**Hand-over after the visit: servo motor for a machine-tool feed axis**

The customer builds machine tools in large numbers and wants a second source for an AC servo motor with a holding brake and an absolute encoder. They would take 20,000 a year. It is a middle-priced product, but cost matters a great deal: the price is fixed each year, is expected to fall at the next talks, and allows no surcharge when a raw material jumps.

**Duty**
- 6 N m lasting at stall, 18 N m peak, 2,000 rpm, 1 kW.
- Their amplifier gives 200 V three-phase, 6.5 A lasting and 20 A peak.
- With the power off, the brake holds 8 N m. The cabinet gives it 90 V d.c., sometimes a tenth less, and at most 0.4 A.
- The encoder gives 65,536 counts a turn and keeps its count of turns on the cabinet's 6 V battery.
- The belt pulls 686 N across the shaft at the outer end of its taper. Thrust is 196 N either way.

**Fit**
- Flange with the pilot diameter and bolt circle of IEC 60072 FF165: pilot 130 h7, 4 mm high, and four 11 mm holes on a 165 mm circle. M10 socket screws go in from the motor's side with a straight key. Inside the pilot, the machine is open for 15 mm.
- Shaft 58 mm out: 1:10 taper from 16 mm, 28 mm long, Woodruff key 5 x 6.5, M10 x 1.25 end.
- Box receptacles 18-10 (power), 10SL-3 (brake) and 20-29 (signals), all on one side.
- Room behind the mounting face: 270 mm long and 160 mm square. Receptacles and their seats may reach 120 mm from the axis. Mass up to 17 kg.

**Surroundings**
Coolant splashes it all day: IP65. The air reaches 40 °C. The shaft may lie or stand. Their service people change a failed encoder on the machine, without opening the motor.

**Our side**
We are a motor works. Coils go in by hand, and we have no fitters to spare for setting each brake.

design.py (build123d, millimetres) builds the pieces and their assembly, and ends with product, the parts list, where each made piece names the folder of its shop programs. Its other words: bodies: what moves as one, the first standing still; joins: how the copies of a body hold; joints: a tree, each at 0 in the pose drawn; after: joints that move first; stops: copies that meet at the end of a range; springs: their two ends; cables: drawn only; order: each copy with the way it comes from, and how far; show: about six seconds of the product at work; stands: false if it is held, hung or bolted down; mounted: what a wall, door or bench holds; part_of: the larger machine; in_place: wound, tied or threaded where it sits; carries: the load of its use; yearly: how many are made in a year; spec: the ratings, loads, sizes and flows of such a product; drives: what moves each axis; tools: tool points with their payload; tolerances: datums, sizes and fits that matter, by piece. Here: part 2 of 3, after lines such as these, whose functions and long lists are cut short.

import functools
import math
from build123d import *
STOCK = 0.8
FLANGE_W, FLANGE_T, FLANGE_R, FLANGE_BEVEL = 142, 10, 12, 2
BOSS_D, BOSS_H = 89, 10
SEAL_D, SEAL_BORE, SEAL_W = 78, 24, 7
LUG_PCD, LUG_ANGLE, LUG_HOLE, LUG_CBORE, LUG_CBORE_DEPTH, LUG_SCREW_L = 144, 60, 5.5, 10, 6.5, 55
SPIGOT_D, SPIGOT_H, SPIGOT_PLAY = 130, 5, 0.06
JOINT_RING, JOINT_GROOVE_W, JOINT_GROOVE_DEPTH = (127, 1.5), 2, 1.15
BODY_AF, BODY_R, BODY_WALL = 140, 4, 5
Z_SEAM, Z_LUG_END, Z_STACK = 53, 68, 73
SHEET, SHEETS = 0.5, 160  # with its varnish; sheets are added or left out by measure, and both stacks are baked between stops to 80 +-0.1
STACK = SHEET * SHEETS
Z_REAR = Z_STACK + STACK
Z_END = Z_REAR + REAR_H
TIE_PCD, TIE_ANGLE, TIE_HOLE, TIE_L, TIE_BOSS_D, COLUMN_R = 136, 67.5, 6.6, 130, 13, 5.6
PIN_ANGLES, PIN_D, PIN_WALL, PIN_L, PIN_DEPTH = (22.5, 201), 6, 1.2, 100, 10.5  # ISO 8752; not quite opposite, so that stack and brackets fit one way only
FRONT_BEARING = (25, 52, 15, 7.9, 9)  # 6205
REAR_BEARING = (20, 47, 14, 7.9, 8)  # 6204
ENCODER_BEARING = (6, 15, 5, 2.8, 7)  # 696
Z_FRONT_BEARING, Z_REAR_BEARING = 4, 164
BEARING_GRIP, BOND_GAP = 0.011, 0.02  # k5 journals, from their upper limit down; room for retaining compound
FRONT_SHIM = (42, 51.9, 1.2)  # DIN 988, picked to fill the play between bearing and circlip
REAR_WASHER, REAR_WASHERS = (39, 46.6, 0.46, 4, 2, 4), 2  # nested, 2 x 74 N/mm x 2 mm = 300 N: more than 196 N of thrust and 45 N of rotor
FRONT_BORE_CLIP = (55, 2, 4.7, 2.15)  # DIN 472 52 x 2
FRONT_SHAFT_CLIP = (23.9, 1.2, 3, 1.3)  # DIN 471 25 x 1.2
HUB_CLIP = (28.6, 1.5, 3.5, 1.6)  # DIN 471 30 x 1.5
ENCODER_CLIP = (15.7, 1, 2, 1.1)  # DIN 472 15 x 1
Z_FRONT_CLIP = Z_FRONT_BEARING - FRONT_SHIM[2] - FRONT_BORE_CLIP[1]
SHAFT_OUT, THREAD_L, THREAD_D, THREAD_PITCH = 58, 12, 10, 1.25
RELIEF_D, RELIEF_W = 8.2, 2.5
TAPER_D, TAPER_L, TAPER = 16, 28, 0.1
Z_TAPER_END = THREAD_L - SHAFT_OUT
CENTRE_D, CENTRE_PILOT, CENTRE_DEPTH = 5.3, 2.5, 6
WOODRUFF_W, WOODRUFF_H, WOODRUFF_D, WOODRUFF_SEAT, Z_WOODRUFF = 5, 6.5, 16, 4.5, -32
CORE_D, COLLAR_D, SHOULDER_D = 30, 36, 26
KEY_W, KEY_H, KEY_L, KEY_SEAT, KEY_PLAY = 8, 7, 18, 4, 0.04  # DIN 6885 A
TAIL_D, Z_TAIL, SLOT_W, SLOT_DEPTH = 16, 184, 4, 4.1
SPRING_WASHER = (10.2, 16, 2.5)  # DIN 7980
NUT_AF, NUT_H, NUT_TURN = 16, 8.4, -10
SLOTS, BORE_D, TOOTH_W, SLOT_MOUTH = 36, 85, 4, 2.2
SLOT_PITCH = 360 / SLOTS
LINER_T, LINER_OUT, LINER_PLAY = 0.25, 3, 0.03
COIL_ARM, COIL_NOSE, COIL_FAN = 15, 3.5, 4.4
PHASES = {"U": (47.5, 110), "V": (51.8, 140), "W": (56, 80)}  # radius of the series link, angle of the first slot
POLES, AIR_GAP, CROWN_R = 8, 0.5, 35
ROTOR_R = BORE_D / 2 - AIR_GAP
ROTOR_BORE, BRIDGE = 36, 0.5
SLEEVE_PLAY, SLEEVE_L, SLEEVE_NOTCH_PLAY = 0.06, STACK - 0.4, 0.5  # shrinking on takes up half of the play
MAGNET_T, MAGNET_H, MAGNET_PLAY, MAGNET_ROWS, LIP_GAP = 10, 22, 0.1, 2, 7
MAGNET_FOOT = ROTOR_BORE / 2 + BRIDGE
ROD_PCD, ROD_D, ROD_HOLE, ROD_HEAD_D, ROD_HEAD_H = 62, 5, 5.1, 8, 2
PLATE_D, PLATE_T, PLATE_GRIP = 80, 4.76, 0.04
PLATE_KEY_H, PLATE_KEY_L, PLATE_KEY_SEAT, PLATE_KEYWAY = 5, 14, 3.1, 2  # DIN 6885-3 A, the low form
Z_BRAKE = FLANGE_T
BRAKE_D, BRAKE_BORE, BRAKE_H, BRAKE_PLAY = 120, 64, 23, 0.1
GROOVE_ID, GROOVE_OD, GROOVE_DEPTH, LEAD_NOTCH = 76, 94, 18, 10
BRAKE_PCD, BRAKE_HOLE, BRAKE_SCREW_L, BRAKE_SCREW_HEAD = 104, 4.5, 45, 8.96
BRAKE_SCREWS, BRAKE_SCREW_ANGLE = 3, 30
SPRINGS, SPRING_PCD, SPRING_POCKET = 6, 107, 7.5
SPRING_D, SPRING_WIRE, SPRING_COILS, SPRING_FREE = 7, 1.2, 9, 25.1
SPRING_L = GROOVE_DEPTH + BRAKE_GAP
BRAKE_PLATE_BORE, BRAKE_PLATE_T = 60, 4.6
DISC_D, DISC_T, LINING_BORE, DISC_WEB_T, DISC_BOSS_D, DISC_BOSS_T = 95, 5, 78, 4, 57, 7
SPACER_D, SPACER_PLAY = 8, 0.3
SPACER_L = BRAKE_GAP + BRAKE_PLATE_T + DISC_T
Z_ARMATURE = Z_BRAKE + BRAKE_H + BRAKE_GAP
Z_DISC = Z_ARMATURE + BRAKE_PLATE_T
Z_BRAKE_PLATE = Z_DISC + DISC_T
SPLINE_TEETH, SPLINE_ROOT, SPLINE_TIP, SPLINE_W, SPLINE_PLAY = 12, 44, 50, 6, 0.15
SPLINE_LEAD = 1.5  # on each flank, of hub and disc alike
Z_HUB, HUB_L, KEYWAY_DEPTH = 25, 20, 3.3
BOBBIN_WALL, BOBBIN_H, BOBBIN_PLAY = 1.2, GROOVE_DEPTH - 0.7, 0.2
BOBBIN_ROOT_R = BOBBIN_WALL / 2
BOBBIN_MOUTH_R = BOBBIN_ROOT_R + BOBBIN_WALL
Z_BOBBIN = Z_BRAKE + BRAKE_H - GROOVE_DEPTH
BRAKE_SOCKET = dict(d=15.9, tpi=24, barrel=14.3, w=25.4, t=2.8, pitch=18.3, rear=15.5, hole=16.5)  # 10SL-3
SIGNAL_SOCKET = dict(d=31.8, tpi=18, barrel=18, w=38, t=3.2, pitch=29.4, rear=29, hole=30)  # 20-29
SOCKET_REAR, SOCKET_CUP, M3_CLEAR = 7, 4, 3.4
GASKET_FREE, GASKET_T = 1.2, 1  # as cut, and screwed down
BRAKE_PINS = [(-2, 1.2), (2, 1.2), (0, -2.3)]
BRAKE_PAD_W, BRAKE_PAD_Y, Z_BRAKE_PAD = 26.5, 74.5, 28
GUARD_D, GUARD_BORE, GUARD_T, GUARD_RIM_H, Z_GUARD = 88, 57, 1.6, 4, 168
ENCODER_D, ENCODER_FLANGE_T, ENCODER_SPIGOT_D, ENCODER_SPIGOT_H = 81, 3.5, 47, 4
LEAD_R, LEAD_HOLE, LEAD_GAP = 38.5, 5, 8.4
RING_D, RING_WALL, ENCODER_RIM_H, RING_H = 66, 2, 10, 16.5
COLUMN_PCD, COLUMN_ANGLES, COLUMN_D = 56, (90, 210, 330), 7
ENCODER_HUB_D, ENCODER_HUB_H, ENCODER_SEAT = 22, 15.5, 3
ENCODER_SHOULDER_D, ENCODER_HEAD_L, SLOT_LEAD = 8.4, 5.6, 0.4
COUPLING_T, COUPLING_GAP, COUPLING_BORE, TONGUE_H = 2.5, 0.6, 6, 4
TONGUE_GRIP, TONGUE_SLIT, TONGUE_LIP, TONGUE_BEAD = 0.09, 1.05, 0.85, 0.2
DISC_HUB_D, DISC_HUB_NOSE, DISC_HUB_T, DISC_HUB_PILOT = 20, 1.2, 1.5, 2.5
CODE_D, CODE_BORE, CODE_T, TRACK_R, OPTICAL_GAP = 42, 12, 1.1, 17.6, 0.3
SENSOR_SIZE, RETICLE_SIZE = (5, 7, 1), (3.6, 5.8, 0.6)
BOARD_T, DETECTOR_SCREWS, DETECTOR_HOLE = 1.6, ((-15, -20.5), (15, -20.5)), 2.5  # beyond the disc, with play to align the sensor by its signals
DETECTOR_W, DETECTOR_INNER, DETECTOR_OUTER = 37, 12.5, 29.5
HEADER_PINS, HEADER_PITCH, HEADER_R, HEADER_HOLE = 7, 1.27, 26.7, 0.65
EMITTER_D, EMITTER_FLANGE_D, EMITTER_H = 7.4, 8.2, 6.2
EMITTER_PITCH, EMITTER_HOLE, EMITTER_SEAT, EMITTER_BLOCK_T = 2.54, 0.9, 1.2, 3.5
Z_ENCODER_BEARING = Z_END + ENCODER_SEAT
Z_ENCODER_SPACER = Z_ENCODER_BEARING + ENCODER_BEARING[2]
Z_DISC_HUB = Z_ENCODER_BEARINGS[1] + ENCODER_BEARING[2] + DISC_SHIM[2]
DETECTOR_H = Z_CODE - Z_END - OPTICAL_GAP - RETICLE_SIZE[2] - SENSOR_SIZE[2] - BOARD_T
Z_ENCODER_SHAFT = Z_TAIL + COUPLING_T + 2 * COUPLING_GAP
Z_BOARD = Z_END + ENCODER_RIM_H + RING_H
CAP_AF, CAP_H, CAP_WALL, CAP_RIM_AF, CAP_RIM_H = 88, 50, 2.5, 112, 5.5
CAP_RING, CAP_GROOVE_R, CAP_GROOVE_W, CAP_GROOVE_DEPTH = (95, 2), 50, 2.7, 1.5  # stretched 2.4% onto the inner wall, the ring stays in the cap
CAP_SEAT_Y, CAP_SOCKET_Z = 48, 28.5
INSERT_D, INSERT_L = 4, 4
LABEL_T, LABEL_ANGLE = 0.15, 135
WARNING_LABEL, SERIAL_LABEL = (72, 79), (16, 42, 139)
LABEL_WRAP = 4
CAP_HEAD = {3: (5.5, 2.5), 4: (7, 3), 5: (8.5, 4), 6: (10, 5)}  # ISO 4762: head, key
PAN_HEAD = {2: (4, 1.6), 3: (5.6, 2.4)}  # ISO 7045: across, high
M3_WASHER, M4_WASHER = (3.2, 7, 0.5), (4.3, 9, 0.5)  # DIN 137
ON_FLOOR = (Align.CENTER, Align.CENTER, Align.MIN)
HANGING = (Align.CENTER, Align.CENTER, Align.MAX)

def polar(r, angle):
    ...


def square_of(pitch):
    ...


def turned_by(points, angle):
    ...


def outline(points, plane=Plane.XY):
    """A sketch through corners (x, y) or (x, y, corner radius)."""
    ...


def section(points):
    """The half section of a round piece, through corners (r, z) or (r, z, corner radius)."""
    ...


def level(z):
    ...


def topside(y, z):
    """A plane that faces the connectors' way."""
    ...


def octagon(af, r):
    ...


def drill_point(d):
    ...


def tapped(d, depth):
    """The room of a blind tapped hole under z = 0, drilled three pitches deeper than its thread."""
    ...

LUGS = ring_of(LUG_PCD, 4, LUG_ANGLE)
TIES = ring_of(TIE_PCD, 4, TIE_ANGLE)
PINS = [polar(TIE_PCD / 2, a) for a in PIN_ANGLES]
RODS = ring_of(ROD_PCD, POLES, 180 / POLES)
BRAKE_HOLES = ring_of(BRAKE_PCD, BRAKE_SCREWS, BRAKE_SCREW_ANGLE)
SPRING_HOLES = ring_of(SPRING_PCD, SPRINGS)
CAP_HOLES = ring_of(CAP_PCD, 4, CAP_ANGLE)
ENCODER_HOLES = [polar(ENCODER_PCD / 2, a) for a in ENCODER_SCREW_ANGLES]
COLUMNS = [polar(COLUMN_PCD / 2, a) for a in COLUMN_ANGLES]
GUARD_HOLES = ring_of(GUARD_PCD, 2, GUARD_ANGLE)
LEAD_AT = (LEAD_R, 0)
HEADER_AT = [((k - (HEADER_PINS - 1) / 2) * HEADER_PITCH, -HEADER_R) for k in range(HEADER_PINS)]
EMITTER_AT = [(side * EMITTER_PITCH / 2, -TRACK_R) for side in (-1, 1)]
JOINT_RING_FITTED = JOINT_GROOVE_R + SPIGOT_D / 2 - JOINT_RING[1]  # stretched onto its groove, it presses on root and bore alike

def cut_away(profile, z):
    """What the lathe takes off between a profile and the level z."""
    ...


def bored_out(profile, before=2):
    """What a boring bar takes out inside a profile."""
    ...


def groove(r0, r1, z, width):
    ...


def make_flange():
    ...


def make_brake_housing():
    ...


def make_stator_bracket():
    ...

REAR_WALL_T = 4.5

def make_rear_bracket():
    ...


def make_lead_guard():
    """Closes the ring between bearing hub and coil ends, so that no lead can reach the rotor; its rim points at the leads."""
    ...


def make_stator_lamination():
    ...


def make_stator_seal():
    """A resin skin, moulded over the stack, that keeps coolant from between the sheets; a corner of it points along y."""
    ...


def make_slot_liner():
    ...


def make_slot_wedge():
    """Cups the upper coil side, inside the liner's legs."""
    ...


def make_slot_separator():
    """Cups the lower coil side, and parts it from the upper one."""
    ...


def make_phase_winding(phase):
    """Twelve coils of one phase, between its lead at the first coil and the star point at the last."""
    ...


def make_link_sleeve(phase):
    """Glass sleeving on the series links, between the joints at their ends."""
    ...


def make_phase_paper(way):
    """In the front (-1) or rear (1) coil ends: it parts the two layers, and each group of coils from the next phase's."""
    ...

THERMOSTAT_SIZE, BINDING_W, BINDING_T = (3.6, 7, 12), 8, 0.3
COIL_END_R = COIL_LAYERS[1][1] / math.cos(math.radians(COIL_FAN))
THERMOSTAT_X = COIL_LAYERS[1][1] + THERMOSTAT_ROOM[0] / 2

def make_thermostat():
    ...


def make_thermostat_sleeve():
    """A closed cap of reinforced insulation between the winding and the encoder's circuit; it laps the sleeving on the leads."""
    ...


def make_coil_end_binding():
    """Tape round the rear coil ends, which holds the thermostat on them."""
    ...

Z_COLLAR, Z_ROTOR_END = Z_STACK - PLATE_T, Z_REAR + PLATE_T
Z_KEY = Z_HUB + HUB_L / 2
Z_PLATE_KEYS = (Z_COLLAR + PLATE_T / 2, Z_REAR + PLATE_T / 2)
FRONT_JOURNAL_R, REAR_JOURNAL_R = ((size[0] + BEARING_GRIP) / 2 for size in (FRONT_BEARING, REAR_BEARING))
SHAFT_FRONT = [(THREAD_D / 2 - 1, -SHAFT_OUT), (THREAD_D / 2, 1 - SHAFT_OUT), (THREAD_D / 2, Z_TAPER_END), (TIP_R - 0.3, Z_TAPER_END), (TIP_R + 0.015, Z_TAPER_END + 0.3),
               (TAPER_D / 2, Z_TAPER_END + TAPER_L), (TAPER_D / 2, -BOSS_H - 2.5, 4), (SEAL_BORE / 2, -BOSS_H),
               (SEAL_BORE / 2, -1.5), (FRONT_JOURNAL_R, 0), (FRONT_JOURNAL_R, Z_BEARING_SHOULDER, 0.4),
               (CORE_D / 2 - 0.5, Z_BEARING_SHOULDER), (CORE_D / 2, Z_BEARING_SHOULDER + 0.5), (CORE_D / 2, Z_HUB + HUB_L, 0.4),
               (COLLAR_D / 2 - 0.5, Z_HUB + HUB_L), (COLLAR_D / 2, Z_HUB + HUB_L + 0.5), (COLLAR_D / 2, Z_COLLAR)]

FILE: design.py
SHAFT_REAR = [(TAIL_D / 2 - 0.5, Z_TAIL), (TAIL_D / 2, Z_TAIL - 0.5), (TAIL_D / 2, Z_TAIL - 5, 0.4), (REAR_JOURNAL_R - 0.5, Z_TAIL - 5), (REAR_JOURNAL_R, Z_TAIL - 6),
              (REAR_JOURNAL_R, Z_REAR_BEARING, 0.4), (SHOULDER_D / 2 - 0.5, Z_REAR_BEARING), (SHOULDER_D / 2, Z_REAR_BEARING - 0.5), (SHOULDER_D / 2, Z_ROTOR_END + 3, 1),
              (CORE_D / 2 - 0.5, Z_ROTOR_END + 2), (CORE_D / 2, Z_ROTOR_END + 1), (CORE_D / 2, Z_COLLAR, 0.4), (COLLAR_D / 2, Z_COLLAR)]
SHAFT_GROOVES = [(RELIEF_D, Z_TAPER_END - RELIEF_W, RELIEF_W), (FRONT_SHAFT_CLIP[0], Z_FRONT_BEARING - FRONT_SHAFT_CLIP[3], FRONT_SHAFT_CLIP[3]), (HUB_CLIP[0], Z_HUB - HUB_CLIP[3], HUB_CLIP[3])]
KEY_SEATS = [(Z_KEY, KEY_L, KEY_SEAT), *[(z, PLATE_KEY_L, PLATE_KEY_SEAT) for z in Z_PLATE_KEYS]]
WOODRUFF_X = TAPER_D / 2 + (Z_WOODRUFF - Z_TAPER_END - TAPER_L) * TAPER / 2 - WOODRUFF_SEAT + WOODRUFF_D / 2


def centre_hole():
    cone = (CENTRE_D - CENTRE_PILOT) / 2 / math.tan(math.radians(30))
    with BuildPart() as hole:
        revolve(section([(0, 0), (CENTRE_D / 2, 0), (CENTRE_PILOT / 2, cone), (CENTRE_PILOT / 2, CENTRE_DEPTH), (0, CENTRE_DEPTH + drill_point(CENTRE_PILOT))]), Axis.Z)
    return hole.part


def make_shaft():
    with BuildPart() as shaft:
        revolve(section([(0, -SHAFT_OUT), *SHAFT_FRONT[:-1], *SHAFT_REAR[::-1], (0, Z_TAIL)]), Axis.Z)
        for d, z, width in SHAFT_GROOVES:
            revolve(groove(d / 2, COLLAR_D / 2, z, width), Axis.Z, mode=Mode.SUBTRACT)
        with Locations(Pos(0, 0, -SHAFT_OUT), Location((0, 0, Z_TAIL), (180, 0, 0))):
            add(centre_hole(), mode=Mode.SUBTRACT)
        with Locations((WOODRUFF_X, 0, Z_WOODRUFF)):
            Cylinder(WOODRUFF_D / 2, WOODRUFF_W, rotation=(90, 0, 0), mode=Mode.SUBTRACT)
        for z, length, depth in KEY_SEATS:
            with BuildSketch(topside(CORE_D / 2 - depth, z)):
                SlotOverall(length, KEY_W, rotation=90)
            extrude(amount=KEY_H, mode=Mode.SUBTRACT)
        with Locations((0, 0, Z_TAIL)):
            Box(2 * TAIL_D, SLOT_W, SLOT_DEPTH, align=HANGING, mode=Mode.SUBTRACT)
    return shaft.part


MAGNET_SLOT_SIDE = [(MAGNET_FOOT, MAGNET_T / 2 + MAGNET_PLAY), (MAGNET_FOOT + MAGNET_H + 2 * MAGNET_PLAY, MAGNET_T / 2 + MAGNET_PLAY),
                    (MAGNET_FOOT + MAGNET_H + 2 * MAGNET_PLAY, LIP_GAP / 2), (ROTOR_R + 1, LIP_GAP / 2)]
MAGNET_SLOT = [(x, -y) for x, y in MAGNET_SLOT_SIDE] + MAGNET_SLOT_SIDE[::-1]


ROTOR_RIM = octagon(2 * (CROWN_R + (ROTOR_R - CROWN_R) * math.cos(math.pi / POLES)), CROWN_R)


def make_rotor_lamination():
    """Eight pole pieces on a thin bridge ring; the crowned faces smooth the torque."""
    with BuildPart() as lamination:
        with BuildSketch():
            add(outline(ROTOR_RIM))
            Circle(ROTOR_BORE / 2, mode=Mode.SUBTRACT)
            with PolarLocations(0, POLES):
                add(outline(MAGNET_SLOT), mode=Mode.SUBTRACT)
            with Locations(*RODS):
                Circle(ROD_HOLE / 2, mode=Mode.SUBTRACT)
        extrude(amount=SHEET)
    return lamination.part


MAGNET_L = STACK / MAGNET_ROWS - MAGNET_PLAY


def make_magnet():
    with BuildPart() as magnet:
        Box(MAGNET_H, MAGNET_T, MAGNET_L, align=(Align.MIN, Align.CENTER, Align.MIN))
        chamfer(magnet.edges().filter_by(Axis.Z), 0.4)
    return magnet.part


PLATE_BORE = [((CORE_D - PLATE_GRIP) / 2 + 0.5, 0), ((CORE_D - PLATE_GRIP) / 2, 0.5), ((CORE_D - PLATE_GRIP) / 2, PLATE_T)]


def make_rotor_plate():
    """Non-magnetic; centred by a shrink fit, it takes the torque from the rods to its key."""
    with BuildPart() as plate:
        revolve(section([*PLATE_BORE, (PLATE_D / 2, PLATE_T), (PLATE_D / 2, 0)]), Axis.Z)
        with Locations(*RODS):
            Hole(ROD_HOLE / 2)
        Box(CORE_D / 2 + PLATE_KEYWAY, KEY_W + KEY_PLAY, PLATE_T, align=(Align.MIN, Align.CENTER, Align.MIN), mode=Mode.SUBTRACT)
    return plate.part


SLEEVE_BORE_R, SLEEVE_R = (CORE_D - PLATE_GRIP) / 2, (ROTOR_BORE - SLEEVE_PLAY) / 2
SLEEVE_INSIDE = [(SLEEVE_BORE_R + 0.5, 0), (SLEEVE_BORE_R, 0.5), (SLEEVE_BORE_R, SLEEVE_L)]
SLEEVE_OUTSIDE = [(SLEEVE_R, 0), (SLEEVE_R, SLEEVE_L - 1), (SLEEVE_R - 0.4, SLEEVE_L)]
SLEEVE_NOTCH_W, SLEEVE_NOTCH_L = KEY_W + SLEEVE_NOTCH_PLAY, PLATE_KEY_L + SLEEVE_NOTCH_PLAY


def make_rotor_sleeve():
    """Non-magnetic and shrunk on the shaft, it centres the core that is bonded to it; a notch at each end takes the plate's key."""
    with BuildPart() as sleeve:
        revolve(section(SLEEVE_OUTSIDE + SLEEVE_INSIDE[::-1]), Axis.Z)
        for z in Z_PLATE_KEYS:
            with BuildSketch(topside(0, z - Z_STACK)):
                SlotOverall(SLEEVE_NOTCH_L, SLEEVE_NOTCH_W, rotation=90)
            extrude(amount=ROTOR_BORE, mode=Mode.SUBTRACT)
    return sleeve.part


ROD_GRIP = STACK + 2 * PLATE_T


def make_rotor_rod():
    """A long rivet, with its tail set."""
    r, head = ROD_D / 2, ROD_HEAD_D / 2
    with BuildPart() as rod:
        revolve(section([(0, -ROD_HEAD_H), (head, -ROD_HEAD_H, 0.8), (head, 0), (r, 0), (r, ROD_GRIP), (head, ROD_GRIP), (head, ROD_GRIP + ROD_HEAD_H, 0.8), (0, ROD_GRIP + ROD_HEAD_H)]), Axis.Z)
    return rod.part


# ---------------------------------------------------------------- brake

def brake_pockets():
    """Coil groove, lead notch and spring pockets, all of one depth."""
    with BuildSketch(level(BRAKE_H - GROOVE_DEPTH)) as pockets:
        Circle(GROOVE_OD / 2)
        Rectangle(LEAD_NOTCH, BRAKE_D / 2 + 1, align=(Align.CENTER, Align.MIN))
        Circle(GROOVE_ID / 2, mode=Mode.SUBTRACT)
        with Locations(*SPRING_HOLES):
            Circle(SPRING_POCKET / 2)
    return pockets.sketch


def make_brake_body():
    with BuildPart() as body:
        revolve(section([(BRAKE_BORE / 2, 0), (BRAKE_D / 2 - 0.9, 0), (BRAKE_D / 2 - 0.25, 0.6), (BRAKE_D / 2, 0.6), (BRAKE_D / 2, BRAKE_H), (BRAKE_BORE / 2, BRAKE_H)]), Axis.Z)
        extrude(brake_pockets(), amount=GROOVE_DEPTH, mode=Mode.SUBTRACT)
        with Locations(*BRAKE_HOLES):
            Hole(BRAKE_HOLE / 2)
    return body.part


BOBBIN_IN, BOBBIN_OUT = GROOVE_ID / 2 + BOBBIN_PLAY, GROOVE_OD / 2 - 3 * BOBBIN_PLAY
COIL_FOOT = BOBBIN_WALL + 0.15
COIL_IN, COIL_OUT = BOBBIN_IN + COIL_FOOT, BOBBIN_OUT - 0.3


def make_coil_bobbin():
    """Its cheeks run into the barrel in an even, rounded wall."""
    w, h = BOBBIN_WALL, BOBBIN_H
    with BuildPart() as bobbin:
        revolve(section([(BOBBIN_IN, 0, BOBBIN_MOUTH_R), (BOBBIN_OUT, 0), (BOBBIN_OUT, w - 0.15), (COIL_IN, COIL_FOOT, BOBBIN_ROOT_R),
                         (COIL_IN, h - COIL_FOOT, BOBBIN_ROOT_R), (BOBBIN_OUT, h - w + 0.15), (BOBBIN_OUT, h), (BOBBIN_IN + 0.25, h, BOBBIN_MOUTH_R)]), Axis.Z)
    return bobbin.part


def make_brake_coil():
    with BuildPart() as coil:
        revolve(section([(COIL_IN, COIL_FOOT, BOBBIN_ROOT_R), (COIL_OUT, COIL_FOOT), (COIL_OUT, BOBBIN_H - COIL_FOOT), (COIL_IN, BOBBIN_H - COIL_FOOT, BOBBIN_ROOT_R)]), Axis.Z)
    return coil.part


def make_brake_spring():
    with BuildPart() as spring:
        Cylinder(SPRING_D / 2, SPRING_L, align=ON_FLOOR)
        Hole(SPRING_D / 2 - SPRING_WIRE)
    return spring.part


ARMATURE_NOTCH = [(BRAKE_PCD / 2 - (SPACER_D + SPACER_PLAY) / 2, side * (SPACER_D + SPACER_PLAY) / 2, 4) for side in (1, -1)] + \
                 [(BRAKE_D / 2 + 3, side * (SPACER_D + SPACER_PLAY) / 2) for side in (-1, 1)]


def make_armature():
    """Its notches slide on the spacers, which take the braking torque."""
    with BuildPart() as armature:
        with BuildSketch():
            Circle(BRAKE_D / 2)
            Circle(BRAKE_PLATE_BORE / 2, mode=Mode.SUBTRACT)
            with PolarLocations(0, BRAKE_SCREWS, BRAKE_SCREW_ANGLE):
                add(outline(ARMATURE_NOTCH), mode=Mode.SUBTRACT)
        extrude(amount=BRAKE_PLATE_T)
    return armature.part


def make_brake_plate():
    with BuildPart() as plate:
        with BuildSketch():
            Circle(BRAKE_D / 2)
            Circle(BRAKE_PLATE_BORE / 2, mode=Mode.SUBTRACT)
        extrude(amount=BRAKE_PLATE_T)
        with Locations(*[(x, y, BRAKE_PLATE_T) for x, y in BRAKE_HOLES]):
            CounterSinkHole(BRAKE_HOLE / 2, BRAKE_SCREW_HEAD / 2, counter_sink_angle=90)
    return plate.part


def make_brake_spacer():
    """Ground to length, it sets the air gap."""
    with BuildPart() as spacer:
        Cylinder(SPACER_D / 2, SPACER_L, align=ON_FLOOR)
        Hole(BRAKE_HOLE / 2)
    return spacer.part


def spline(play=0, flank=0, depth=0):
    """Straight-sided teeth; at a lead-in they are wider by flank on each side, and stand further out by depth."""
    root, tip, half = SPLINE_ROOT / 2 + 2 * play + depth, SPLINE_TIP / 2 + 2 * play + depth, SPLINE_W / 2 + play + flank
    tooth = [(math.sqrt(root ** 2 - half ** 2), -half, 0.5), (math.sqrt(tip ** 2 - half ** 2), -half, 0.6), (math.sqrt(tip ** 2 - half ** 2), half, 0.6), (math.sqrt(root ** 2 - half ** 2), half, 0.5)]
    return [p for k in range(SPLINE_TEETH) for p in turned_by(tooth, k * 360 / SPLINE_TEETH)]


HUB_SEAT = [(CORE_D / 2 + 0.51, HUB_L), (CORE_D / 2 + 0.01, HUB_L - 0.5), (CORE_D / 2 + 0.01, 0)]


def hub_keyway():
    return outline([(side * (KEY_W + KEY_PLAY) / 2, *rest) for side, *rest in ((1, 0), (1, CORE_D / 2 + KEYWAY_DEPTH, 0.25), (-1, CORE_D / 2 + KEYWAY_DEPTH, 0.25), (-1, 0))])


@functools.cache
def hub_teeth(length):
    """Pointed toward the disc, from a narrow land."""
    land = -0.25
    with BuildPart() as teeth:
        loft([outline(spline(0, -SPLINE_LEAD, -1)), outline(spline(0, land, land), level(SPLINE_LEAD))], ruled=True)
        extrude(outline(spline(), level(SPLINE_LEAD)), amount=length - SPLINE_LEAD)
    return teeth.part


def make_brake_hub():
    with BuildPart() as hub:
        add(hub_teeth(HUB_L))
        revolve(bored_out(HUB_SEAT), Axis.Z, mode=Mode.SUBTRACT)
        extrude(hub_keyway(), amount=HUB_L, mode=Mode.SUBTRACT)
    return hub.part


@functools.cache
def friction_disc_moulding(thickness):
    """About its middle plane, and alike on both sides: a lining at the rim, a relieved web, and a toothed boss with lead-ins."""
    boss, web, lining = DISC_BOSS_T / 2, DISC_WEB_T / 2, thickness / 2
    side = [(DISC_BOSS_D / 2 - 0.5, boss), (DISC_BOSS_D / 2, web, 0.5), (LINING_BORE / 2 - (lining - web), web), (LINING_BORE / 2 + lining - DISC_T / 2, lining), (DISC_D / 2 - 0.1, lining)]
    teeth = [(-boss, SPLINE_LEAD, 0.6), (SPLINE_LEAD - boss, 0.04, 0.04), (0, 0, 0), (boss - SPLINE_LEAD, 0.04, 0.04), (boss, SPLINE_LEAD, 0.6)]
    with BuildPart() as disc:
        revolve(section([(0, boss), *side, (DISC_D / 2, 0), *[(r, -z, *rest) for r, z, *rest in side[::-1]], (0, -boss)]), Axis.Z)
        loft([outline(spline(SPLINE_PLAY, flank, depth), level(z)) for z, flank, depth in teeth], ruled=True, mode=Mode.SUBTRACT)
    return disc.part


LINING_STOCK = 0.3


def make_friction_disc():
    """Both linings are faced to thickness."""
    with BuildPart() as disc:
        add(friction_disc_moulding(DISC_T + 2 * LINING_STOCK))
        for z in (DISC_T / 2, -DISC_T / 2 - 1):
            revolve(groove(LINING_BORE / 2 - 2, DISC_D / 2 + 1, z, 1), Axis.Z, mode=Mode.SUBTRACT)
    return disc.part


# ---------------------------------------------------------------- encoder

def tongue_halves():
    """Across a tongue and out from the disc: the solid half, and the lip with its bead."""
    flank, root, tip = (SLOT_W + TONGUE_GRIP) / 2, COUPLING_T / 2, COUPLING_T / 2 + TONGUE_H
    lip = flank - TONGUE_BEAD
    back = lip - TONGUE_LIP
    return ([(-flank, root), (back - TONGUE_SLIT, root), (back - TONGUE_SLIT - 0.05, tip), (0.4 - flank, tip), (-flank, tip - 0.7)],
            [(back, root), (lip, root), (lip, tip - 1.7), (flank, tip - 1), (flank, tip - 0.6), (flank - 0.4, tip), (back + 0.05, tip)])


def make_coupling():
    """The cross of an Oldham coupling, greased. Each tongue is slit: its lip presses the solid flank on the slot's wall,
    hot still with 4 N (30 mN m against the 10 that the disc asks at peak acceleration), and follows the wear."""
    with BuildPart() as coupling:
        Box(TAIL_D, TAIL_D, COUPLING_T)
        for plane in (Plane.XZ, Plane.YZ.rotated((180, 0, 0))):
            for half in tongue_halves():
                extrude(outline(half, plane), amount=TAIL_D / 2, both=True)
        Cylinder(TAIL_D / 2, COUPLING_T + 2 * TONGUE_H, mode=Mode.INTERSECT)
        Hole(COUPLING_BORE / 2)
    return coupling.part


ENCODER_SPIGOT_R = ENCODER_SPIGOT_D / 2 - 0.02
ENCODER_FOOT = [(0, -ENCODER_SPIGOT_H), (ENCODER_SPIGOT_R - 0.5, -ENCODER_SPIGOT_H), (ENCODER_SPIGOT_R, 0.5 - ENCODER_SPIGOT_H), (ENCODER_SPIGOT_R, 0, 0.4),
                (ENCODER_D / 2 - 0.4, 0), (ENCODER_D / 2, 0.4), (ENCODER_D / 2, ENCODER_FLANGE_T + 0.6), (ENCODER_D / 2 + 2, ENCODER_FLANGE_T + 0.6)]
ENCODER_BORE_R = (ENCODER_BEARING[1] + BOND_GAP) / 2
ENCODER_BORE = [(ENCODER_BORE_R + 0.5, ENCODER_HUB_H), (ENCODER_BORE_R, ENCODER_HUB_H - 0.5), (ENCODER_BORE_R, ENCODER_SEAT, 0.2), (6, ENCODER_SEAT), (6, 1)]
DETECTOR_THREAD = 5.2


@functools.cache
def encoder_housing_casting():
    s, rim = STOCK, RING_D / 2
    with BuildPart() as casting:
        revolve(section([(5.6, 1), (ENCODER_SPIGOT_R - 3.8, 1, 1), (ENCODER_SPIGOT_R - 3.3, -ENCODER_SPIGOT_H - s), (ENCODER_SPIGOT_R + 0.3, -ENCODER_SPIGOT_H - s), (ENCODER_SPIGOT_R + 0.6, -s, 1),
                         (ENCODER_D / 2 + 0.5, -s), (ENCODER_D / 2 + 0.3, ENCODER_FLANGE_T), (rim + 0.3, ENCODER_FLANGE_T, 0.8), (rim, ENCODER_RIM_H), (rim - RING_WALL, ENCODER_RIM_H),
                         (rim - RING_WALL - 0.5, ENCODER_FLANGE_T, 1), (ENCODER_HUB_D / 2 + 0.5, ENCODER_FLANGE_T, 1), (ENCODER_HUB_D / 2, ENCODER_HUB_H), (ENCODER_BEARING[1] / 2 - 0.3, ENCODER_HUB_H),
                         (ENCODER_BEARING[1] / 2 - 0.9, ENCODER_SEAT + s), (5.75, ENCODER_SEAT + s)]), Axis.Z)
        with BuildSketch(level(ENCODER_FLANGE_T - 1)):
            with Locations(*COLUMNS):
                Circle(COLUMN_D / 2 + 0.9)
        extrude(amount=ENCODER_RIM_H - ENCODER_FLANGE_T + 1, taper=3)
        with BuildSketch(level(ENCODER_FLANGE_T - 1)):
            with Locations(*DETECTOR_SCREWS):
                Circle(3.2)
        extrude(amount=DETECTOR_H - ENCODER_FLANGE_T + 1 + s, taper=3)
    return casting.part


def make_encoder_housing():
    with BuildPart() as housing:
        add(encoder_housing_casting())
        revolve(cut_away(ENCODER_FOOT, -ENCODER_SPIGOT_H - 2), Axis.Z, mode=Mode.SUBTRACT)
        revolve(bored_out(ENCODER_BORE), Axis.Z, mode=Mode.SUBTRACT)
        revolve(groove(6, ENCODER_CLIP[0] / 2, Z_ENCODER_SPACER - Z_END, ENCODER_CLIP[3]), Axis.Z, mode=Mode.SUBTRACT)
        with Locations(*ENCODER_HOLES):
            Hole(M3_CLEAR / 2)
        # an open notch, so that the encoder lifts off past the thermostat's leads
        with BuildSketch():
            SlotCenterPoint((LEAD_R + LEAD_GAP / 2, 0), LEAD_AT, LEAD_GAP)
        extrude(amount=ENCODER_RIM_H, mode=Mode.SUBTRACT)
        with Locations(*COLUMNS):
            Hole(3 / 2)
        with Locations(*[(x, y, DETECTOR_H) for x, y in DETECTOR_SCREWS]):
            Cylinder(3.5, 1, align=ON_FLOOR, mode=Mode.SUBTRACT)
            add(tapped(2, DETECTOR_THREAD), mode=Mode.SUBTRACT)
    return housing.part


ENCODER_JOURNAL_R = (ENCODER_BEARING[0] - BOND_GAP) / 2
DISC_HUB_L = DISC_HUB_NOSE + DISC_HUB_T + DISC_HUB_PILOT
ENCODER_JOURNAL, ENCODER_SHAFT_L = Z_ENCODER_BEARING - Z_ENCODER_SHAFT, Z_DISC_HUB + DISC_HUB_L - Z_ENCODER_SHAFT
ENCODER_SHAFT = [(ENCODER_JOURNAL_R - 0.3, ENCODER_SHAFT_L), (ENCODER_JOURNAL_R, ENCODER_SHAFT_L - 0.6), (ENCODER_JOURNAL_R, ENCODER_JOURNAL, 0.2),
                 (ENCODER_SHOULDER_D / 2, ENCODER_JOURNAL), (ENCODER_SHOULDER_D / 2, ENCODER_HEAD_L, 0.4), (TAIL_D / 2 - 0.3, ENCODER_HEAD_L), (TAIL_D / 2, ENCODER_HEAD_L - 0.3), (TAIL_D / 2, 0)]


def make_encoder_shaft():
    with BuildPart() as shaft:
        revolve(section([(0, ENCODER_SHAFT_L), *ENCODER_SHAFT, (0, 0)]), Axis.Z)
        wall = [(SLOT_W / 2 + SLOT_LEAD, 0), (SLOT_W / 2, SLOT_LEAD), (SLOT_W / 2, SLOT_DEPTH)]
        extrude(section(wall + [(-x, z) for x, z in wall[::-1]]), amount=TAIL_D, both=True, mode=Mode.SUBTRACT)
    return shaft.part


DISC_HUB_BORE = ENCODER_BEARING[0]
DISC_HUB_TOP = [(CODE_BORE / 2 - 0.35, DISC_HUB_L), (CODE_BORE / 2 - 0.05, DISC_HUB_L - 0.3), (CODE_BORE / 2 - 0.05, DISC_HUB_NOSE + DISC_HUB_T, 0.2), (DISC_HUB_D / 2, DISC_HUB_NOSE + DISC_HUB_T), (DISC_HUB_D / 2, DISC_HUB_NOSE)]


def make_disc_hub():
    """Bonded to the shaft, with its nose on the shim; the disc is centred on it by its tracks, to 0.01, before its adhesive is cured."""
    with BuildPart() as hub:
        revolve(section([(DISC_HUB_BORE / 2, DISC_HUB_L), *DISC_HUB_TOP, (ENCODER_SHOULDER_D / 2, DISC_HUB_NOSE), (ENCODER_SHOULDER_D / 2, 0), (DISC_HUB_BORE / 2, 0)]), Axis.Z)
    return hub.part


def make_code_disc():
    with BuildPart() as disc:
        Cylinder(CODE_D / 2, CODE_T, align=ON_FLOOR)
        Hole(CODE_BORE / 2)
    return disc.part


def make_dust_ring():
    """Closes the optics between housing and main board, and holds the emitter over the tracks."""
    r, top = RING_D / 2, level(RING_H).rotated((180, 0, 0))
    with BuildPart() as ring:
        with BuildSketch(top):
            Circle(r + 0.2)
            Circle(r - RING_WALL - 0.2, mode=Mode.SUBTRACT)
            with Locations(*[(x, -y) for x, y in COLUMNS]):
                Circle(COLUMN_D / 2)
        extrude(amount=RING_H, taper=0.8)
        with BuildSketch(top):
            with Locations((0, TRACK_R + 4)):
                RectangleRounded(14.4, 20.4, 2)
        extrude(amount=EMITTER_BLOCK_T, taper=1)
        with Locations(*[(x, y, 0) for x, y in COLUMNS]):
            Cone(M3_CLEAR / 2, M3_CLEAR / 2 + 0.17, RING_H, align=ON_FLOOR, mode=Mode.SUBTRACT)
        with BuildSketch(top):
            with Locations((0, HEADER_R)):
                SlotOverall(HEADER_PINS * HEADER_PITCH + 2, 2.4)
            with Locations((0, TRACK_R)):
                Circle(EMITTER_D / 2 + 0.1)
        extrude(amount=EMITTER_BLOCK_T, taper=1, mode=Mode.SUBTRACT)
        with Locations((0, -TRACK_R, RING_H)):
            Cylinder(EMITTER_FLANGE_D / 2 + 0.2, EMITTER_SEAT, align=HANGING, mode=Mode.SUBTRACT)
    return ring.part


def make_main_board():
    with BuildPart() as board:
        with BuildSketch():
            Circle(RING_D / 2)
            for holes, d in ((COLUMNS, 3.2), (HEADER_AT, HEADER_HOLE), (EMITTER_AT, EMITTER_HOLE)):
                with Locations(*holes):
                    Circle(d / 2, mode=Mode.SUBTRACT)
        extrude(amount=BOARD_T)
    return board.part


DETECTOR_OUTLINE = [(-DETECTOR_W / 2, -DETECTOR_INNER), (-DETECTOR_W / 2, 7 - DETECTOR_OUTER), (-7, -DETECTOR_OUTER), (7, -DETECTOR_OUTER), (DETECTOR_W / 2, 7 - DETECTOR_OUTER), (DETECTOR_W / 2, -DETECTOR_INNER)]


def make_detector_board():
    with BuildPart() as board:
        with BuildSketch():
            add(outline(DETECTOR_OUTLINE))
            for holes, d in ((DETECTOR_SCREWS, DETECTOR_HOLE), (HEADER_AT, HEADER_HOLE)):
                with Locations(*holes):
                    Circle(d / 2, mode=Mode.SUBTRACT)
        extrude(amount=BOARD_T)
    return board.part


def make_opto_sensor():
    with BuildPart() as sensor:
        Box(*SENSOR_SIZE, align=ON_FLOOR)
    return sensor.part


def make_reticle():
    with BuildPart() as reticle:
        Box(*RETICLE_SIZE, align=ON_FLOOR)
    return reticle.part


def make_board_header():
    with BuildPart() as header:
        Box(HEADER_PINS * HEADER_PITCH, 2.1, 2.5, align=ON_FLOOR)
        with Locations(*[(x, 0, -BOARD_T - 1.2) for x, _ in HEADER_AT]):
            Box(0.4, 0.4, Z_BOARD - Z_END - DETECTOR_H + BOARD_T + 2.4, align=ON_FLOOR)
    return header.part


def make_emitter():
    """A point source at the focus of the lens in its barrel, whose beam covers the whole reticle."""
    r, rim = EMITTER_D / 2, EMITTER_H - 1.7
    with BuildPart() as led:
        revolve(section([(0, 0), (EMITTER_FLANGE_D / 2, 0), (EMITTER_FLANGE_D / 2, 1), (r, 1), (r, rim), (0, rim)]), Axis.Z)
        with Locations((0, 0, EMITTER_H)):
            Sphere(4.4, arc_size1=35, align=HANGING)
        with Locations(*[(x, 0) for x, _ in EMITTER_AT]):
            Box(0.5, 0.5, 3.2, align=HANGING)
    return led.part


PLUG_PITCH, BOARD_SOCKET_H, PLUG_H = 1.25, 4, 7.3


def make_board_socket(ways):
    with BuildPart() as socket:
        Box((ways - 1) * PLUG_PITCH + 4.5, 4.2, BOARD_SOCKET_H, align=ON_FLOOR)
        with Locations((0, 0, 1)):
            Box((ways - 1) * PLUG_PITCH + 2.6, 2.8, BOARD_SOCKET_H, align=ON_FLOOR, mode=Mode.SUBTRACT)
    return socket.part


def make_board_plug(ways):
    with BuildPart() as plug:
        Box((ways - 1) * PLUG_PITCH + 2.6, 2.8, BOARD_SOCKET_H - 1, align=ON_FLOOR)
        with Locations((0, 0, BOARD_SOCKET_H - 1)):
            Box((ways - 1) * PLUG_PITCH + 3.8, 4.2, PLUG_H - BOARD_SOCKET_H, align=ON_FLOOR)
    return plug.part


def make_encoder_cap():
    ring_r, seat = CAP_GROOVE_R, topside(CAP_SEAT_Y, CAP_SOCKET_Z)
    with BuildPart() as cap:
        extrude(outline(octagon(CAP_AF, 4)), amount=CAP_H, taper=1)
        fillet(cap.edges().group_by(Axis.Z)[-1], 2.5)
        # ribbed rim
        with BuildPart() as rim:
            extrude(outline(octagon(CAP_RIM_AF, 3)), amount=CAP_RIM_H, taper=2)
            with BuildSketch(level(CAP_RIM_H)):
                add(outline(octagon(CAP_RIM_AF - 4.4, 2)))
                Circle(ring_r, mode=Mode.SUBTRACT)
                with PolarLocations(ring_r + 4, 8, 22.5):
                    Rectangle(14, 9, mode=Mode.SUBTRACT)
                for turn in (-6.5, 6.5):
                    with PolarLocations(ring_r + 4, 8, turn):
                        Rectangle(14, 1.5, mode=Mode.SUBTRACT)
                with Locations(*CAP_HOLES):
                    Circle(4.6, mode=Mode.SUBTRACT)
                Rectangle(SIGNAL_SOCKET["w"] + 6, CAP_RIM_AF, align=(Align.CENTER, Align.MIN), mode=Mode.SUBTRACT)
            extrude(amount=-2.5, taper=2, mode=Mode.SUBTRACT)
        # pedestal of the receptacle
        with BuildSketch(seat):
            Circle(SIGNAL_SOCKET["hole"] / 2 + 2.8)
            with Locations(*square_of(SIGNAL_SOCKET["pitch"])):
                Circle(4)
            with Locations((-4.5, -17.6), (4.5, -17.6)):
                Rectangle(1.8, 2.4)
        extrude(amount=-7, taper=-1)
        with BuildPart(mode=Mode.SUBTRACT) as room:
            extrude(outline(octagon(CAP_AF - 2 * CAP_WALL, 3)), amount=CAP_H - CAP_WALL, taper=1)
            fillet(room.edges().group_by(Axis.Z)[-1], 1.2)
            Cone(ring_r - 3, ring_r - 3.2, 2.8, align=ON_FLOOR)
        revolve(groove(ring_r - CAP_GROOVE_W / 2, ring_r + CAP_GROOVE_W / 2, 0, CAP_GROOVE_DEPTH), Axis.Z, mode=Mode.SUBTRACT)
        with Locations(seat):
            Cone(SIGNAL_SOCKET["hole"] / 2 - 0.1, SIGNAL_SOCKET["hole"] / 2 + 0.1, 9, align=HANGING, mode=Mode.SUBTRACT)
            with Locations(*square_of(SIGNAL_SOCKET["pitch"])):
                Hole(INSERT_D / 2, INSERT_L + 1)
        with Locations(*CAP_HOLES):
            Hole(M3_CLEAR / 2)
        with Locations((0, 0, CAP_H)):
            Hole(5.5, 0.4)
    return cap.part


# ---------------------------------------------------------------- connectors, seals, labels

def make_receptacle(size, pins, pin_d):
    """Flange on z = 0, barrel up, solder cups down."""
    r, top, lead = size["d"] / 2, size["t"] + size["barrel"], 25.4 / size["tpi"]
    crests = [top - 2.2 - k * lead for k in range(int(size["barrel"] * 0.62 / lead))]
    thread = [p for z in crests[::-1] for p in ((r, z - lead * 0.9), (r - lead * 0.45, z - lead / 2), (r, z - lead * 0.1))]
    with BuildPart() as receptacle:
        with BuildSketch():
            RectangleRounded(size["w"], size["w"], 3)
            with Locations(*square_of(size["pitch"])):
                Circle(3.2 / 2, mode=Mode.SUBTRACT)
        extrude(amount=size["t"])
        revolve(section([(0, -SOCKET_REAR), (size["rear"] / 2, -SOCKET_REAR), (size["rear"] / 2, 1), (r, 1), *thread, (r - 0.7, top - 1.6), (r - 0.7, top), (r - 2.2, top), (r - 2.2, size["t"] + 1), (0, size["t"] + 1)]), Axis.Z)
        with Locations((0, r - 2.2, size["t"])):
            Box(1.6, 2, size["barrel"] - 1.5, align=ON_FLOOR)
        with Locations(*[(x, y, -SOCKET_REAR - SOCKET_CUP) for x, y in pins]):
            Cylinder(pin_d / 2, SOCKET_REAR + SOCKET_CUP + top - 4, align=ON_FLOOR)
    return receptacle.part


def make_gasket(size):
    with BuildPart() as gasket:
        with BuildSketch():
            RectangleRounded(size["w"], size["w"], 3)
            Circle(size["hole"] / 2, mode=Mode.SUBTRACT)
            with Locations(*square_of(size["pitch"])):
                Circle(3.2 / 2, mode=Mode.SUBTRACT)
        extrude(amount=GASKET_FREE)
    return gasket.part


def make_warning_label():
    """Blank; it wraps over both edges of the chamfer."""
    side = lambda t: [(half + t * math.tan(math.pi / 8), t, BODY_R + t), (half + (LABEL_WRAP + t) / math.sqrt(2), (t - LABEL_WRAP) / math.sqrt(2))]
    half = BODY_AF / 2 * math.tan(math.pi / 8)
    right = side(LABEL_T) + side(0)[::-1]
    with BuildPart() as label:
        extrude(outline(right + [(-x, *rest) for x, *rest in right[::-1]], Plane.XZ), amount=WARNING_LABEL[0] / 2, both=True)
    return label.part


def make_serial_label():
    with BuildPart() as label:
        with BuildSketch():
            RectangleRounded(SERIAL_LABEL[1], SERIAL_LABEL[0], 1)
        extrude(amount=LABEL_T)
    return label.part

def make_oil_seal():
    """Rubber over a stepped steel face, with a sprung lip and a dust lip."""
    r, lip = SEAL_D / 2, SEAL_BORE / 2
    with BuildPart() as seal:
        revolve(section([(r, SEAL_W), (r, 0.5), (r - 0.5, 0), (34.3, 0), (34, 0.25), (30, 0.25), (28, 0, 2), (26.4, 1, 1.2), (24.8, 1), (24, 0.5), (18.6, 0.5), (18, 2.2), (15.6, 2.2), (15, 1.2), (13.8, 1.2),
                         (13.4, 1.8), (lip, 0.6), (lip, 1.4), (lip + 1, 3), (lip - 0.2, 5.2), (lip + 0.6, 6.6), (15.5, 6.6), (15.5, 4.2), (19.5, 4.2), (20.5, 2.6), (r - 2.4, 2.6), (r - 2.4, SEAL_W)]), Axis.Z)
        for mark_r, count, first in ((34.5, 10, 0), (23.3, 6, -12)):
            for side in (-1, 1):
                with PolarLocations(mark_r, count, first + side * math.degrees(1 / mark_r)):
                    Box(2.2, 0.6, 2, mode=Mode.SUBTRACT)
    return seal.part


def make_o_ring(bore, cord):
    with BuildPart() as ring:
        Torus((bore + cord) / 2, cord / 2)
    return ring.part


def make_grommet():
    r = LEAD_HOLE / 2
    with BuildPart() as grommet:
        revolve(section([(1.4, 1.2), (r + 0.8, 1.2), (r + 0.8, 0), (r, 0), (r, -REAR_WALL_T), (r + 0.6, -REAR_WALL_T), (r - 0.3, -REAR_WALL_T - 1.5), (1.4, -REAR_WALL_T - 1.5)]), Axis.Z)
    return grommet.part


LUG_T, LUG_L = 0.8, 14


def make_earth_terminal():
    with BuildPart() as terminal:
        with BuildSketch():
            Circle(4)
            Rectangle(4, LUG_L - 4, align=(Align.CENTER, Align.MIN))
            Circle(4.3 / 2, mode=Mode.SUBTRACT)
        extrude(amount=LUG_T)
        with Locations((0, LUG_L, 1.8)):
            Cylinder(1.8, 7, rotation=(90, 0, 0), align=ON_FLOOR)
    return terminal.part


# ---------------------------------------------------------------- standard parts

def make_cap_screw(d, length):
    head, key = CAP_HEAD[d]
    with BuildPart() as screw:
        revolve(section([(0, -length), (0.38 * d, -length), (d / 2, 0.12 * d - length), (d / 2, 0), (head / 2, 0), (head / 2, 0.9 * d), (head / 2 - 0.1 * d, d), (0, d)]), Axis.Z)
        with BuildSketch(level(d)):
            RegularPolygon(key / 2, 6, major_radius=False)
        extrude(amount=-0.55 * d, mode=Mode.SUBTRACT)
    return screw.part


def make_pan_screw(d, length):
    head, high = PAN_HEAD[d]
    with BuildPart() as screw:
        revolve(section([(0, -length), (0.38 * d, -length), (d / 2, 0.12 * d - length), (d / 2, 0), (head / 2, 0), (head / 2, high, 0.55 * high), (0, high)]), Axis.Z)
        with Locations(*[Location((0, 0, high), (0, 0, a)) for a in (0, 90)]):
            Box(d, 0.22 * d, 0.45 * d, align=HANGING, mode=Mode.SUBTRACT)
    return screw.part


def make_countersunk_screw(d, length, head):
    with BuildPart() as screw:
        revolve(section([(0, -length), (0.38 * d, -length), (d / 2, 0.12 * d - length), (d / 2, (d - head) / 2), (head / 2, 0), (0, 0)]), Axis.Z)
        with BuildSketch():
            RegularPolygon(2.5 / 2, 6, major_radius=False)
        extrude(amount=-0.4 * d, mode=Mode.SUBTRACT)
    return screw.part


def make_nut():
    corner = NUT_AF / 2 / math.cos(math.pi / 6)
    with BuildPart() as nut:
        with BuildSketch():
            RegularPolygon(corner, 6)
        extrude(amount=NUT_H)
        revolve(section([(THREAD_D / 2, 0), (NUT_AF / 2 - 0.1, 0), (corner + 0.1, 1), (corner + 0.1, NUT_H - 1), (NUT_AF / 2 - 0.1, NUT_H), (THREAD_D / 2, NUT_H)]), Axis.Z, mode=Mode.INTERSECT)
    return nut.part


def make_ring(bore, outside, width):
    with BuildPart() as ring:
        Cylinder(outside / 2, width, align=ON_FLOOR)
        Hole(bore / 2)
    return ring.part


def make_insert():
    with BuildPart() as insert:
        Cylinder(INSERT_D / 2, INSERT_L, align=HANGING)
        Hole(3 / 2)
    return insert.part


def make_bearing_ring(size, outer):
    """The outer ring with its shields, or the inner ring with its balls and cage."""
    bore, outside, width, ball, balls = size
    r0, r1, c = bore / 2, outside / 2, min(0.02 * outside, 0.6)
    track, shield = (r0 + r1) / 2, 0.08 * width
    land0, land1 = track - 0.3 * ball, track + 0.3 * ball
    with BuildPart() as ring:
        if outer:
            revolve(section([(land1, 0), (r1 - c, 0), (r1, c), (r1, width - c), (r1 - c, width), (land1, width), (land1, width - shield / 2), (land0 + 0.2, width - shield / 2), (land0 + 0.2, width - shield),
                             (land1, width - shield), (land1, shield), (land0 + 0.2, shield), (land0 + 0.2, shield / 2), (land1, shield / 2)]), Axis.Z)
        else:
            revolve(section([(r0, c), (r0 + c, 0), (land0, 0), (land0, width), (r0 + c, width), (r0, width - c)]), Axis.Z)
        with Locations((0, 0, width / 2)):
            Torus(track, ball / 2 + (0.02 if outer else -0.1), mode=Mode.SUBTRACT)
            if not outer:
                Torus(track, 0.15 * ball)
                with PolarLocations(track, balls, 10):
                    Sphere(ball / 2)
    return ring.part


def make_circlip(size, in_bore):
    groove_d, thickness, band, _ = size
    way = -1 if in_bore else 1
    with BuildPart() as clip:
        with BuildSketch():
            Circle(groove_d / 2 + (0 if in_bore else band))
            Circle(groove_d / 2 - (band if in_bore else 0), mode=Mode.SUBTRACT)
            for side in (-1, 1):
                with Locations(polar(groove_d / 2 + way * 0.8 * band, side * math.degrees(3.4 * band / groove_d))):
                    Circle(0.65 * band)
                    Circle(0.25 * band, mode=Mode.SUBTRACT)
            Rectangle(groove_d, 2 * band, align=(Align.MIN, Align.CENTER), mode=Mode.SUBTRACT)
        extrude(amount=thickness)
    return clip.part


def make_wave_washer(size):
    bore, outside, t, waves, fitted, _ = size
    steps = 8 * waves
    rise = lambda k: (fitted - t) * (1 + math.cos(waves * math.tau * k / steps)) / 2
    with BuildPart() as washer:
        for half in (0, steps // 2):
            loft([outline([(bore / 2, rise(k)), (outside / 2, rise(k)), (outside / 2, rise(k) + t), (bore / 2, rise(k) + t)], Plane.XZ.rotated((0, 0, 360 * k / steps)))
                  for k in range(half, half + steps // 2 + 1)], ruled=True)
    return washer.part


def make_stack_pin():
    """Slotted and sprung, it grips the bare edge of every sheet and both brackets: it centres them without play, and earths the core and the front castings."""
    r = PIN_D / 2
    with BuildPart() as pin:
        revolve(section([(r - PIN_WALL, 0), (r - 0.4, 0), (r, 1.2), (r, PIN_L - 1.2), (r - 0.4, PIN_L), (r - PIN_WALL, PIN_L)]), Axis.Z)
        Box(PIN_D, 0.8, PIN_L, align=(Align.MIN, Align.CENTER, Align.MIN), mode=Mode.SUBTRACT)
    return pin.part


def make_woodruff_key():
    with BuildPart() as key:
        Cylinder(WOODRUFF_D / 2, WOODRUFF_W, rotation=(90, 0, 0))
        split(bisect_by=Plane.YZ.offset(WOODRUFF_H - WOODRUFF_D / 2), keep=Keep.BOTTOM)
    return key.part


def make_parallel_key(length, height):
    with BuildPart() as key:
        with BuildSketch():
            SlotOverall(length, KEY_W, rotation=90)
        extrude(amount=height)
    return key.part


# ---------------------------------------------------------------- assembly

MOTOR = Plane(origin=(0, 0, FLANGE_W / 2), x_dir=(-1, 0, 0), z_dir=(0, 1, 0)).location
FORWARD = Rot(180, 0, 0)


def at(z, xy=(0, 0), turn=0):
    return MOTOR * Pos(*xy, z) * Rot(0, 0, turn)


def on_top(y, z):
    return MOTOR * topside(y, z).location


def on_side(angle, r, z, shift=0):
    """Flat on a side of the body: x across, y along the motor, z outward."""
    return at(z, turn=angle) * Plane(origin=(r, shift, 0), x_dir=(0, 1, 0), z_dir=(1, 0, 0)).location


def socket_screws(size, y, z):
    return [on_top(y + GASKET_T + size["t"], z) * Pos(*xy) for xy in square_of(size["pitch"])]


Z_CAP_SOCKET = Z_END + CAP_SOCKET_Z
Z_BOARD_TOP, Z_DETECTOR_TOP = Z_BOARD + BOARD_T, Z_END + DETECTOR_H + BOARD_T
Z_NOSE = Z_REAR + COIL_ARM
Z_THERMOSTAT = Z_NOSE + 3.5
SLOT_ANGLES = [k * SLOT_PITCH for k in range(SLOTS)]

if __name__ == "__main__":
    stator_lamination, rotor_lamination = make_stator_lamination(), make_rotor_lamination()
    liner, wedge, magnet, rod, rotor_plate = make_slot_liner(), make_slot_wedge(), make_magnet(), make_rotor_rod(), make_rotor_plate()
    spring, spacer, stack_pin, joint_ring = make_brake_spring(), make_brake_spacer(), make_stack_pin(), make_o_ring(JOINT_RING_FITTED, JOINT_RING[1])
    m3x8, m3x10, m3x25 = make_cap_screw(3, 8), make_cap_screw(3, 10), make_cap_screw(3, 25)
    pan_m2x6, pan_m3x8, pan_m3x10 = make_pan_screw(2, 6), make_pan_screw(3, 8), make_pan_screw(3, 10)
    separator, wave_washer = make_slot_separator(), make_wave_washer(REAR_WASHER)
    brake_screw, flange_screw, tie_bolt = make_countersunk_screw(4, BRAKE_SCREW_L, BRAKE_SCREW_HEAD), make_cap_screw(5, LUG_SCREW_L), make_cap_screw(6, TIE_L)
    encoder_inner, encoder_outer = make_bearing_ring(ENCODER_BEARING, False), make_bearing_ring(ENCODER_BEARING, True)
    insert, plate_key, board_washer = make_insert(), make_parallel_key(PLATE_KEY_L, PLATE_KEY_H), make_ring(*M3_WASHER)
    assembly = Compound(children=[
        at(0) * make_flange(),  # Flange-1
        at(FLANGE_T) * make_brake_housing(),  # Brake housing-1
        at(Z_SEAM) * make_stator_bracket(),  # Stator bracket-1
        at(Z_REAR) * make_rear_bracket(),  # Rear bracket-1
        *[at(z) * joint_ring for z in (FLANGE_T + SPIGOT_H / 2, Z_SEAM - SPIGOT_H / 2)],  # Joint O-ring
        *[at(LUG_CBORE_DEPTH, xy) * FORWARD * flange_screw for xy in LUGS],  # Flange screw
        *[at(Z_END, xy) * tie_bolt for xy in TIES],  # Tie bolt
        *[at(Z_STACK + (STACK - PIN_L) / 2, xy) * stack_pin for xy in PINS],  # Stack pin
        *[at(Z_STACK + k * SHEET) * stator_lamination for k in range(SHEETS)],  # Stator lamination
        at(Z_STACK, turn=-22.5) * make_stator_seal(),  # Stator seal-1
        *[at(Z_STACK - LINER_OUT, turn=a) * liner for a in SLOT_ANGLES],  # Slot liner
        *[at(Z_STACK - LINER_OUT, turn=a) * wedge for a in SLOT_ANGLES],  # Slot wedge
        *[at(Z_STACK - LINER_OUT, turn=a) * separator for a in SLOT_ANGLES],  # Slot separator
        at(Z_STACK, turn=PHASES["U"][1]) * make_phase_winding("U"),  # Stator winding U-1
        at(Z_STACK, turn=PHASES["V"][1]) * make_phase_winding("V"),  # Stator winding V-1
        at(Z_STACK, turn=PHASES["W"][1]) * make_phase_winding("W"),  # Stator winding W-1
        at(Z_STACK, turn=PHASES["U"][1]) * make_link_sleeve("U"),  # Link sleeve U-1
        at(Z_STACK, turn=PHASES["V"][1]) * make_link_sleeve("V"),  # Link sleeve V-1
        at(Z_STACK, turn=PHASES["W"][1]) * make_link_sleeve("W"),  # Link sleeve W-1
        at(Z_STACK) * make_phase_paper(-1),  # Front phase paper-1
        at(Z_REAR) * make_phase_paper(1),  # Rear phase paper-1
        at(Z_THERMOSTAT, (THERMOSTAT_X, 0)) * make_thermostat(),  # Thermostat-1
        at(Z_THERMOSTAT, (THERMOSTAT_X, 0)) * make_thermostat_sleeve(),  # Thermostat sleeve-1
        at(Z_STACK - COIL_ARM - 1) * make_ring(2 * COIL_END_R, 2 * (COIL_END_R + BINDING_T), BINDING_W),  # Front coil end binding-1
        at(Z_NOSE - BINDING_W + 1) * make_coil_end_binding(),  # Coil end binding-1
        at(0) * make_shaft(),  # Shaft-1
        *[at(Z_STACK + k * SHEET) * rotor_lamination for k in range(SHEETS)],  # Rotor lamination
        *[at(Z_STACK + row * STACK / MAGNET_ROWS, turn=k * 360 / POLES) * Pos(MAGNET_FOOT + MAGNET_PLAY, 0) * magnet for row in range(MAGNET_ROWS) for k in range(POLES)],  # Rotor magnet
        at(Z_STACK) * make_rotor_sleeve(),  # Rotor sleeve-1
        *[at(z, turn=90) * rotor_plate for z in (Z_COLLAR, Z_REAR)],  # Rotor plate
        *[on_top(CORE_D / 2 - PLATE_KEY_SEAT, z) * plate_key for z in Z_PLATE_KEYS],  # Plate key
        *[at(Z_COLLAR, xy) * rod for xy in RODS],  # Rotor rod
        at(Z_FRONT_BEARING) * make_bearing_ring(FRONT_BEARING, False),  # Front bearing inner ring-1
        at(Z_FRONT_BEARING) * make_bearing_ring(FRONT_BEARING, True),  # Front bearing outer ring-1
        at(Z_FRONT_BEARING - FRONT_SHIM[2]) * make_ring(*FRONT_SHIM),  # Front bearing shim-1
        at(Z_FRONT_CLIP) * make_circlip(FRONT_BORE_CLIP, True),  # Front bore circlip-1
        at(Z_FRONT_BEARING - FRONT_SHAFT_CLIP[1]) * make_circlip(FRONT_SHAFT_CLIP, False),  # Front shaft circlip-1
        at(Z_REAR_BEARING) * make_bearing_ring(REAR_BEARING, False),  # Rear bearing inner ring-1
        at(Z_REAR_BEARING) * make_bearing_ring(REAR_BEARING, True),  # Rear bearing outer ring-1
        *[at(Z_REAR_BEARING + REAR_BEARING[2] + k * REAR_WASHER[2]) * wave_washer for k in range(REAR_WASHERS)],  # Wave washer
        at(Z_GUARD - GUARD_T) * make_lead_guard(),  # Lead guard-1
        *[at(Z_GUARD - GUARD_T, xy) * FORWARD * m3x8 for xy in GUARD_HOLES],  # Guard screw, thread lock
        at(-BOSS_H) * make_oil_seal(),  # Oil seal-1
        at(Z_WOODRUFF, (WOODRUFF_X, 0)) * make_woodruff_key(),  # Woodruff key-1
        at(Z_TAPER_END) * FORWARD * make_ring(*SPRING_WASHER),  # Shaft spring washer-1
        at(Z_TAPER_END - SPRING_WASHER[2], turn=NUT_TURN) * FORWARD * make_nut(),  # Shaft nut-1
        at(Z_BRAKE) * make_brake_body(),  # Brake body-1
        at(Z_BOBBIN) * make_coil_bobbin(),  # Coil bobbin-1
        at(Z_BOBBIN) * make_brake_coil(),  # Brake coil-1
        *[at(Z_BOBBIN, xy) * spring for xy in SPRING_HOLES],  # Brake spring
        at(Z_ARMATURE) * make_armature(),  # Brake armature-1
        *[at(Z_BRAKE + BRAKE_H, xy) * spacer for xy in BRAKE_HOLES],  # Brake spacer
        at(Z_DISC + DISC_T / 2) * make_friction_disc(),  # Friction disc-1
        at(Z_BRAKE_PLATE) * make_brake_plate(),  # Brake plate-1
        *[at(Z_BRAKE_PLATE + BRAKE_PLATE_T, xy) * brake_screw for xy in BRAKE_HOLES],  # Brake screw, thread lock
        at(Z_HUB) * make_brake_hub(),  # Brake hub-1
        on_top(CORE_D / 2 - KEY_SEAT, Z_KEY) * make_parallel_key(KEY_L, KEY_H),  # Hub key-1
        at(Z_HUB - HUB_CLIP[1]) * make_circlip(HUB_CLIP, False),  # Hub circlip-1
        on_top(BRAKE_PAD_Y, Z_BRAKE_PAD) * make_gasket(BRAKE_SOCKET),  # Brake gasket-1
        on_top(BRAKE_PAD_Y + GASKET_T, Z_BRAKE_PAD) * make_receptacle(BRAKE_SOCKET, BRAKE_PINS, 1.6),  # Brake receptacle-1
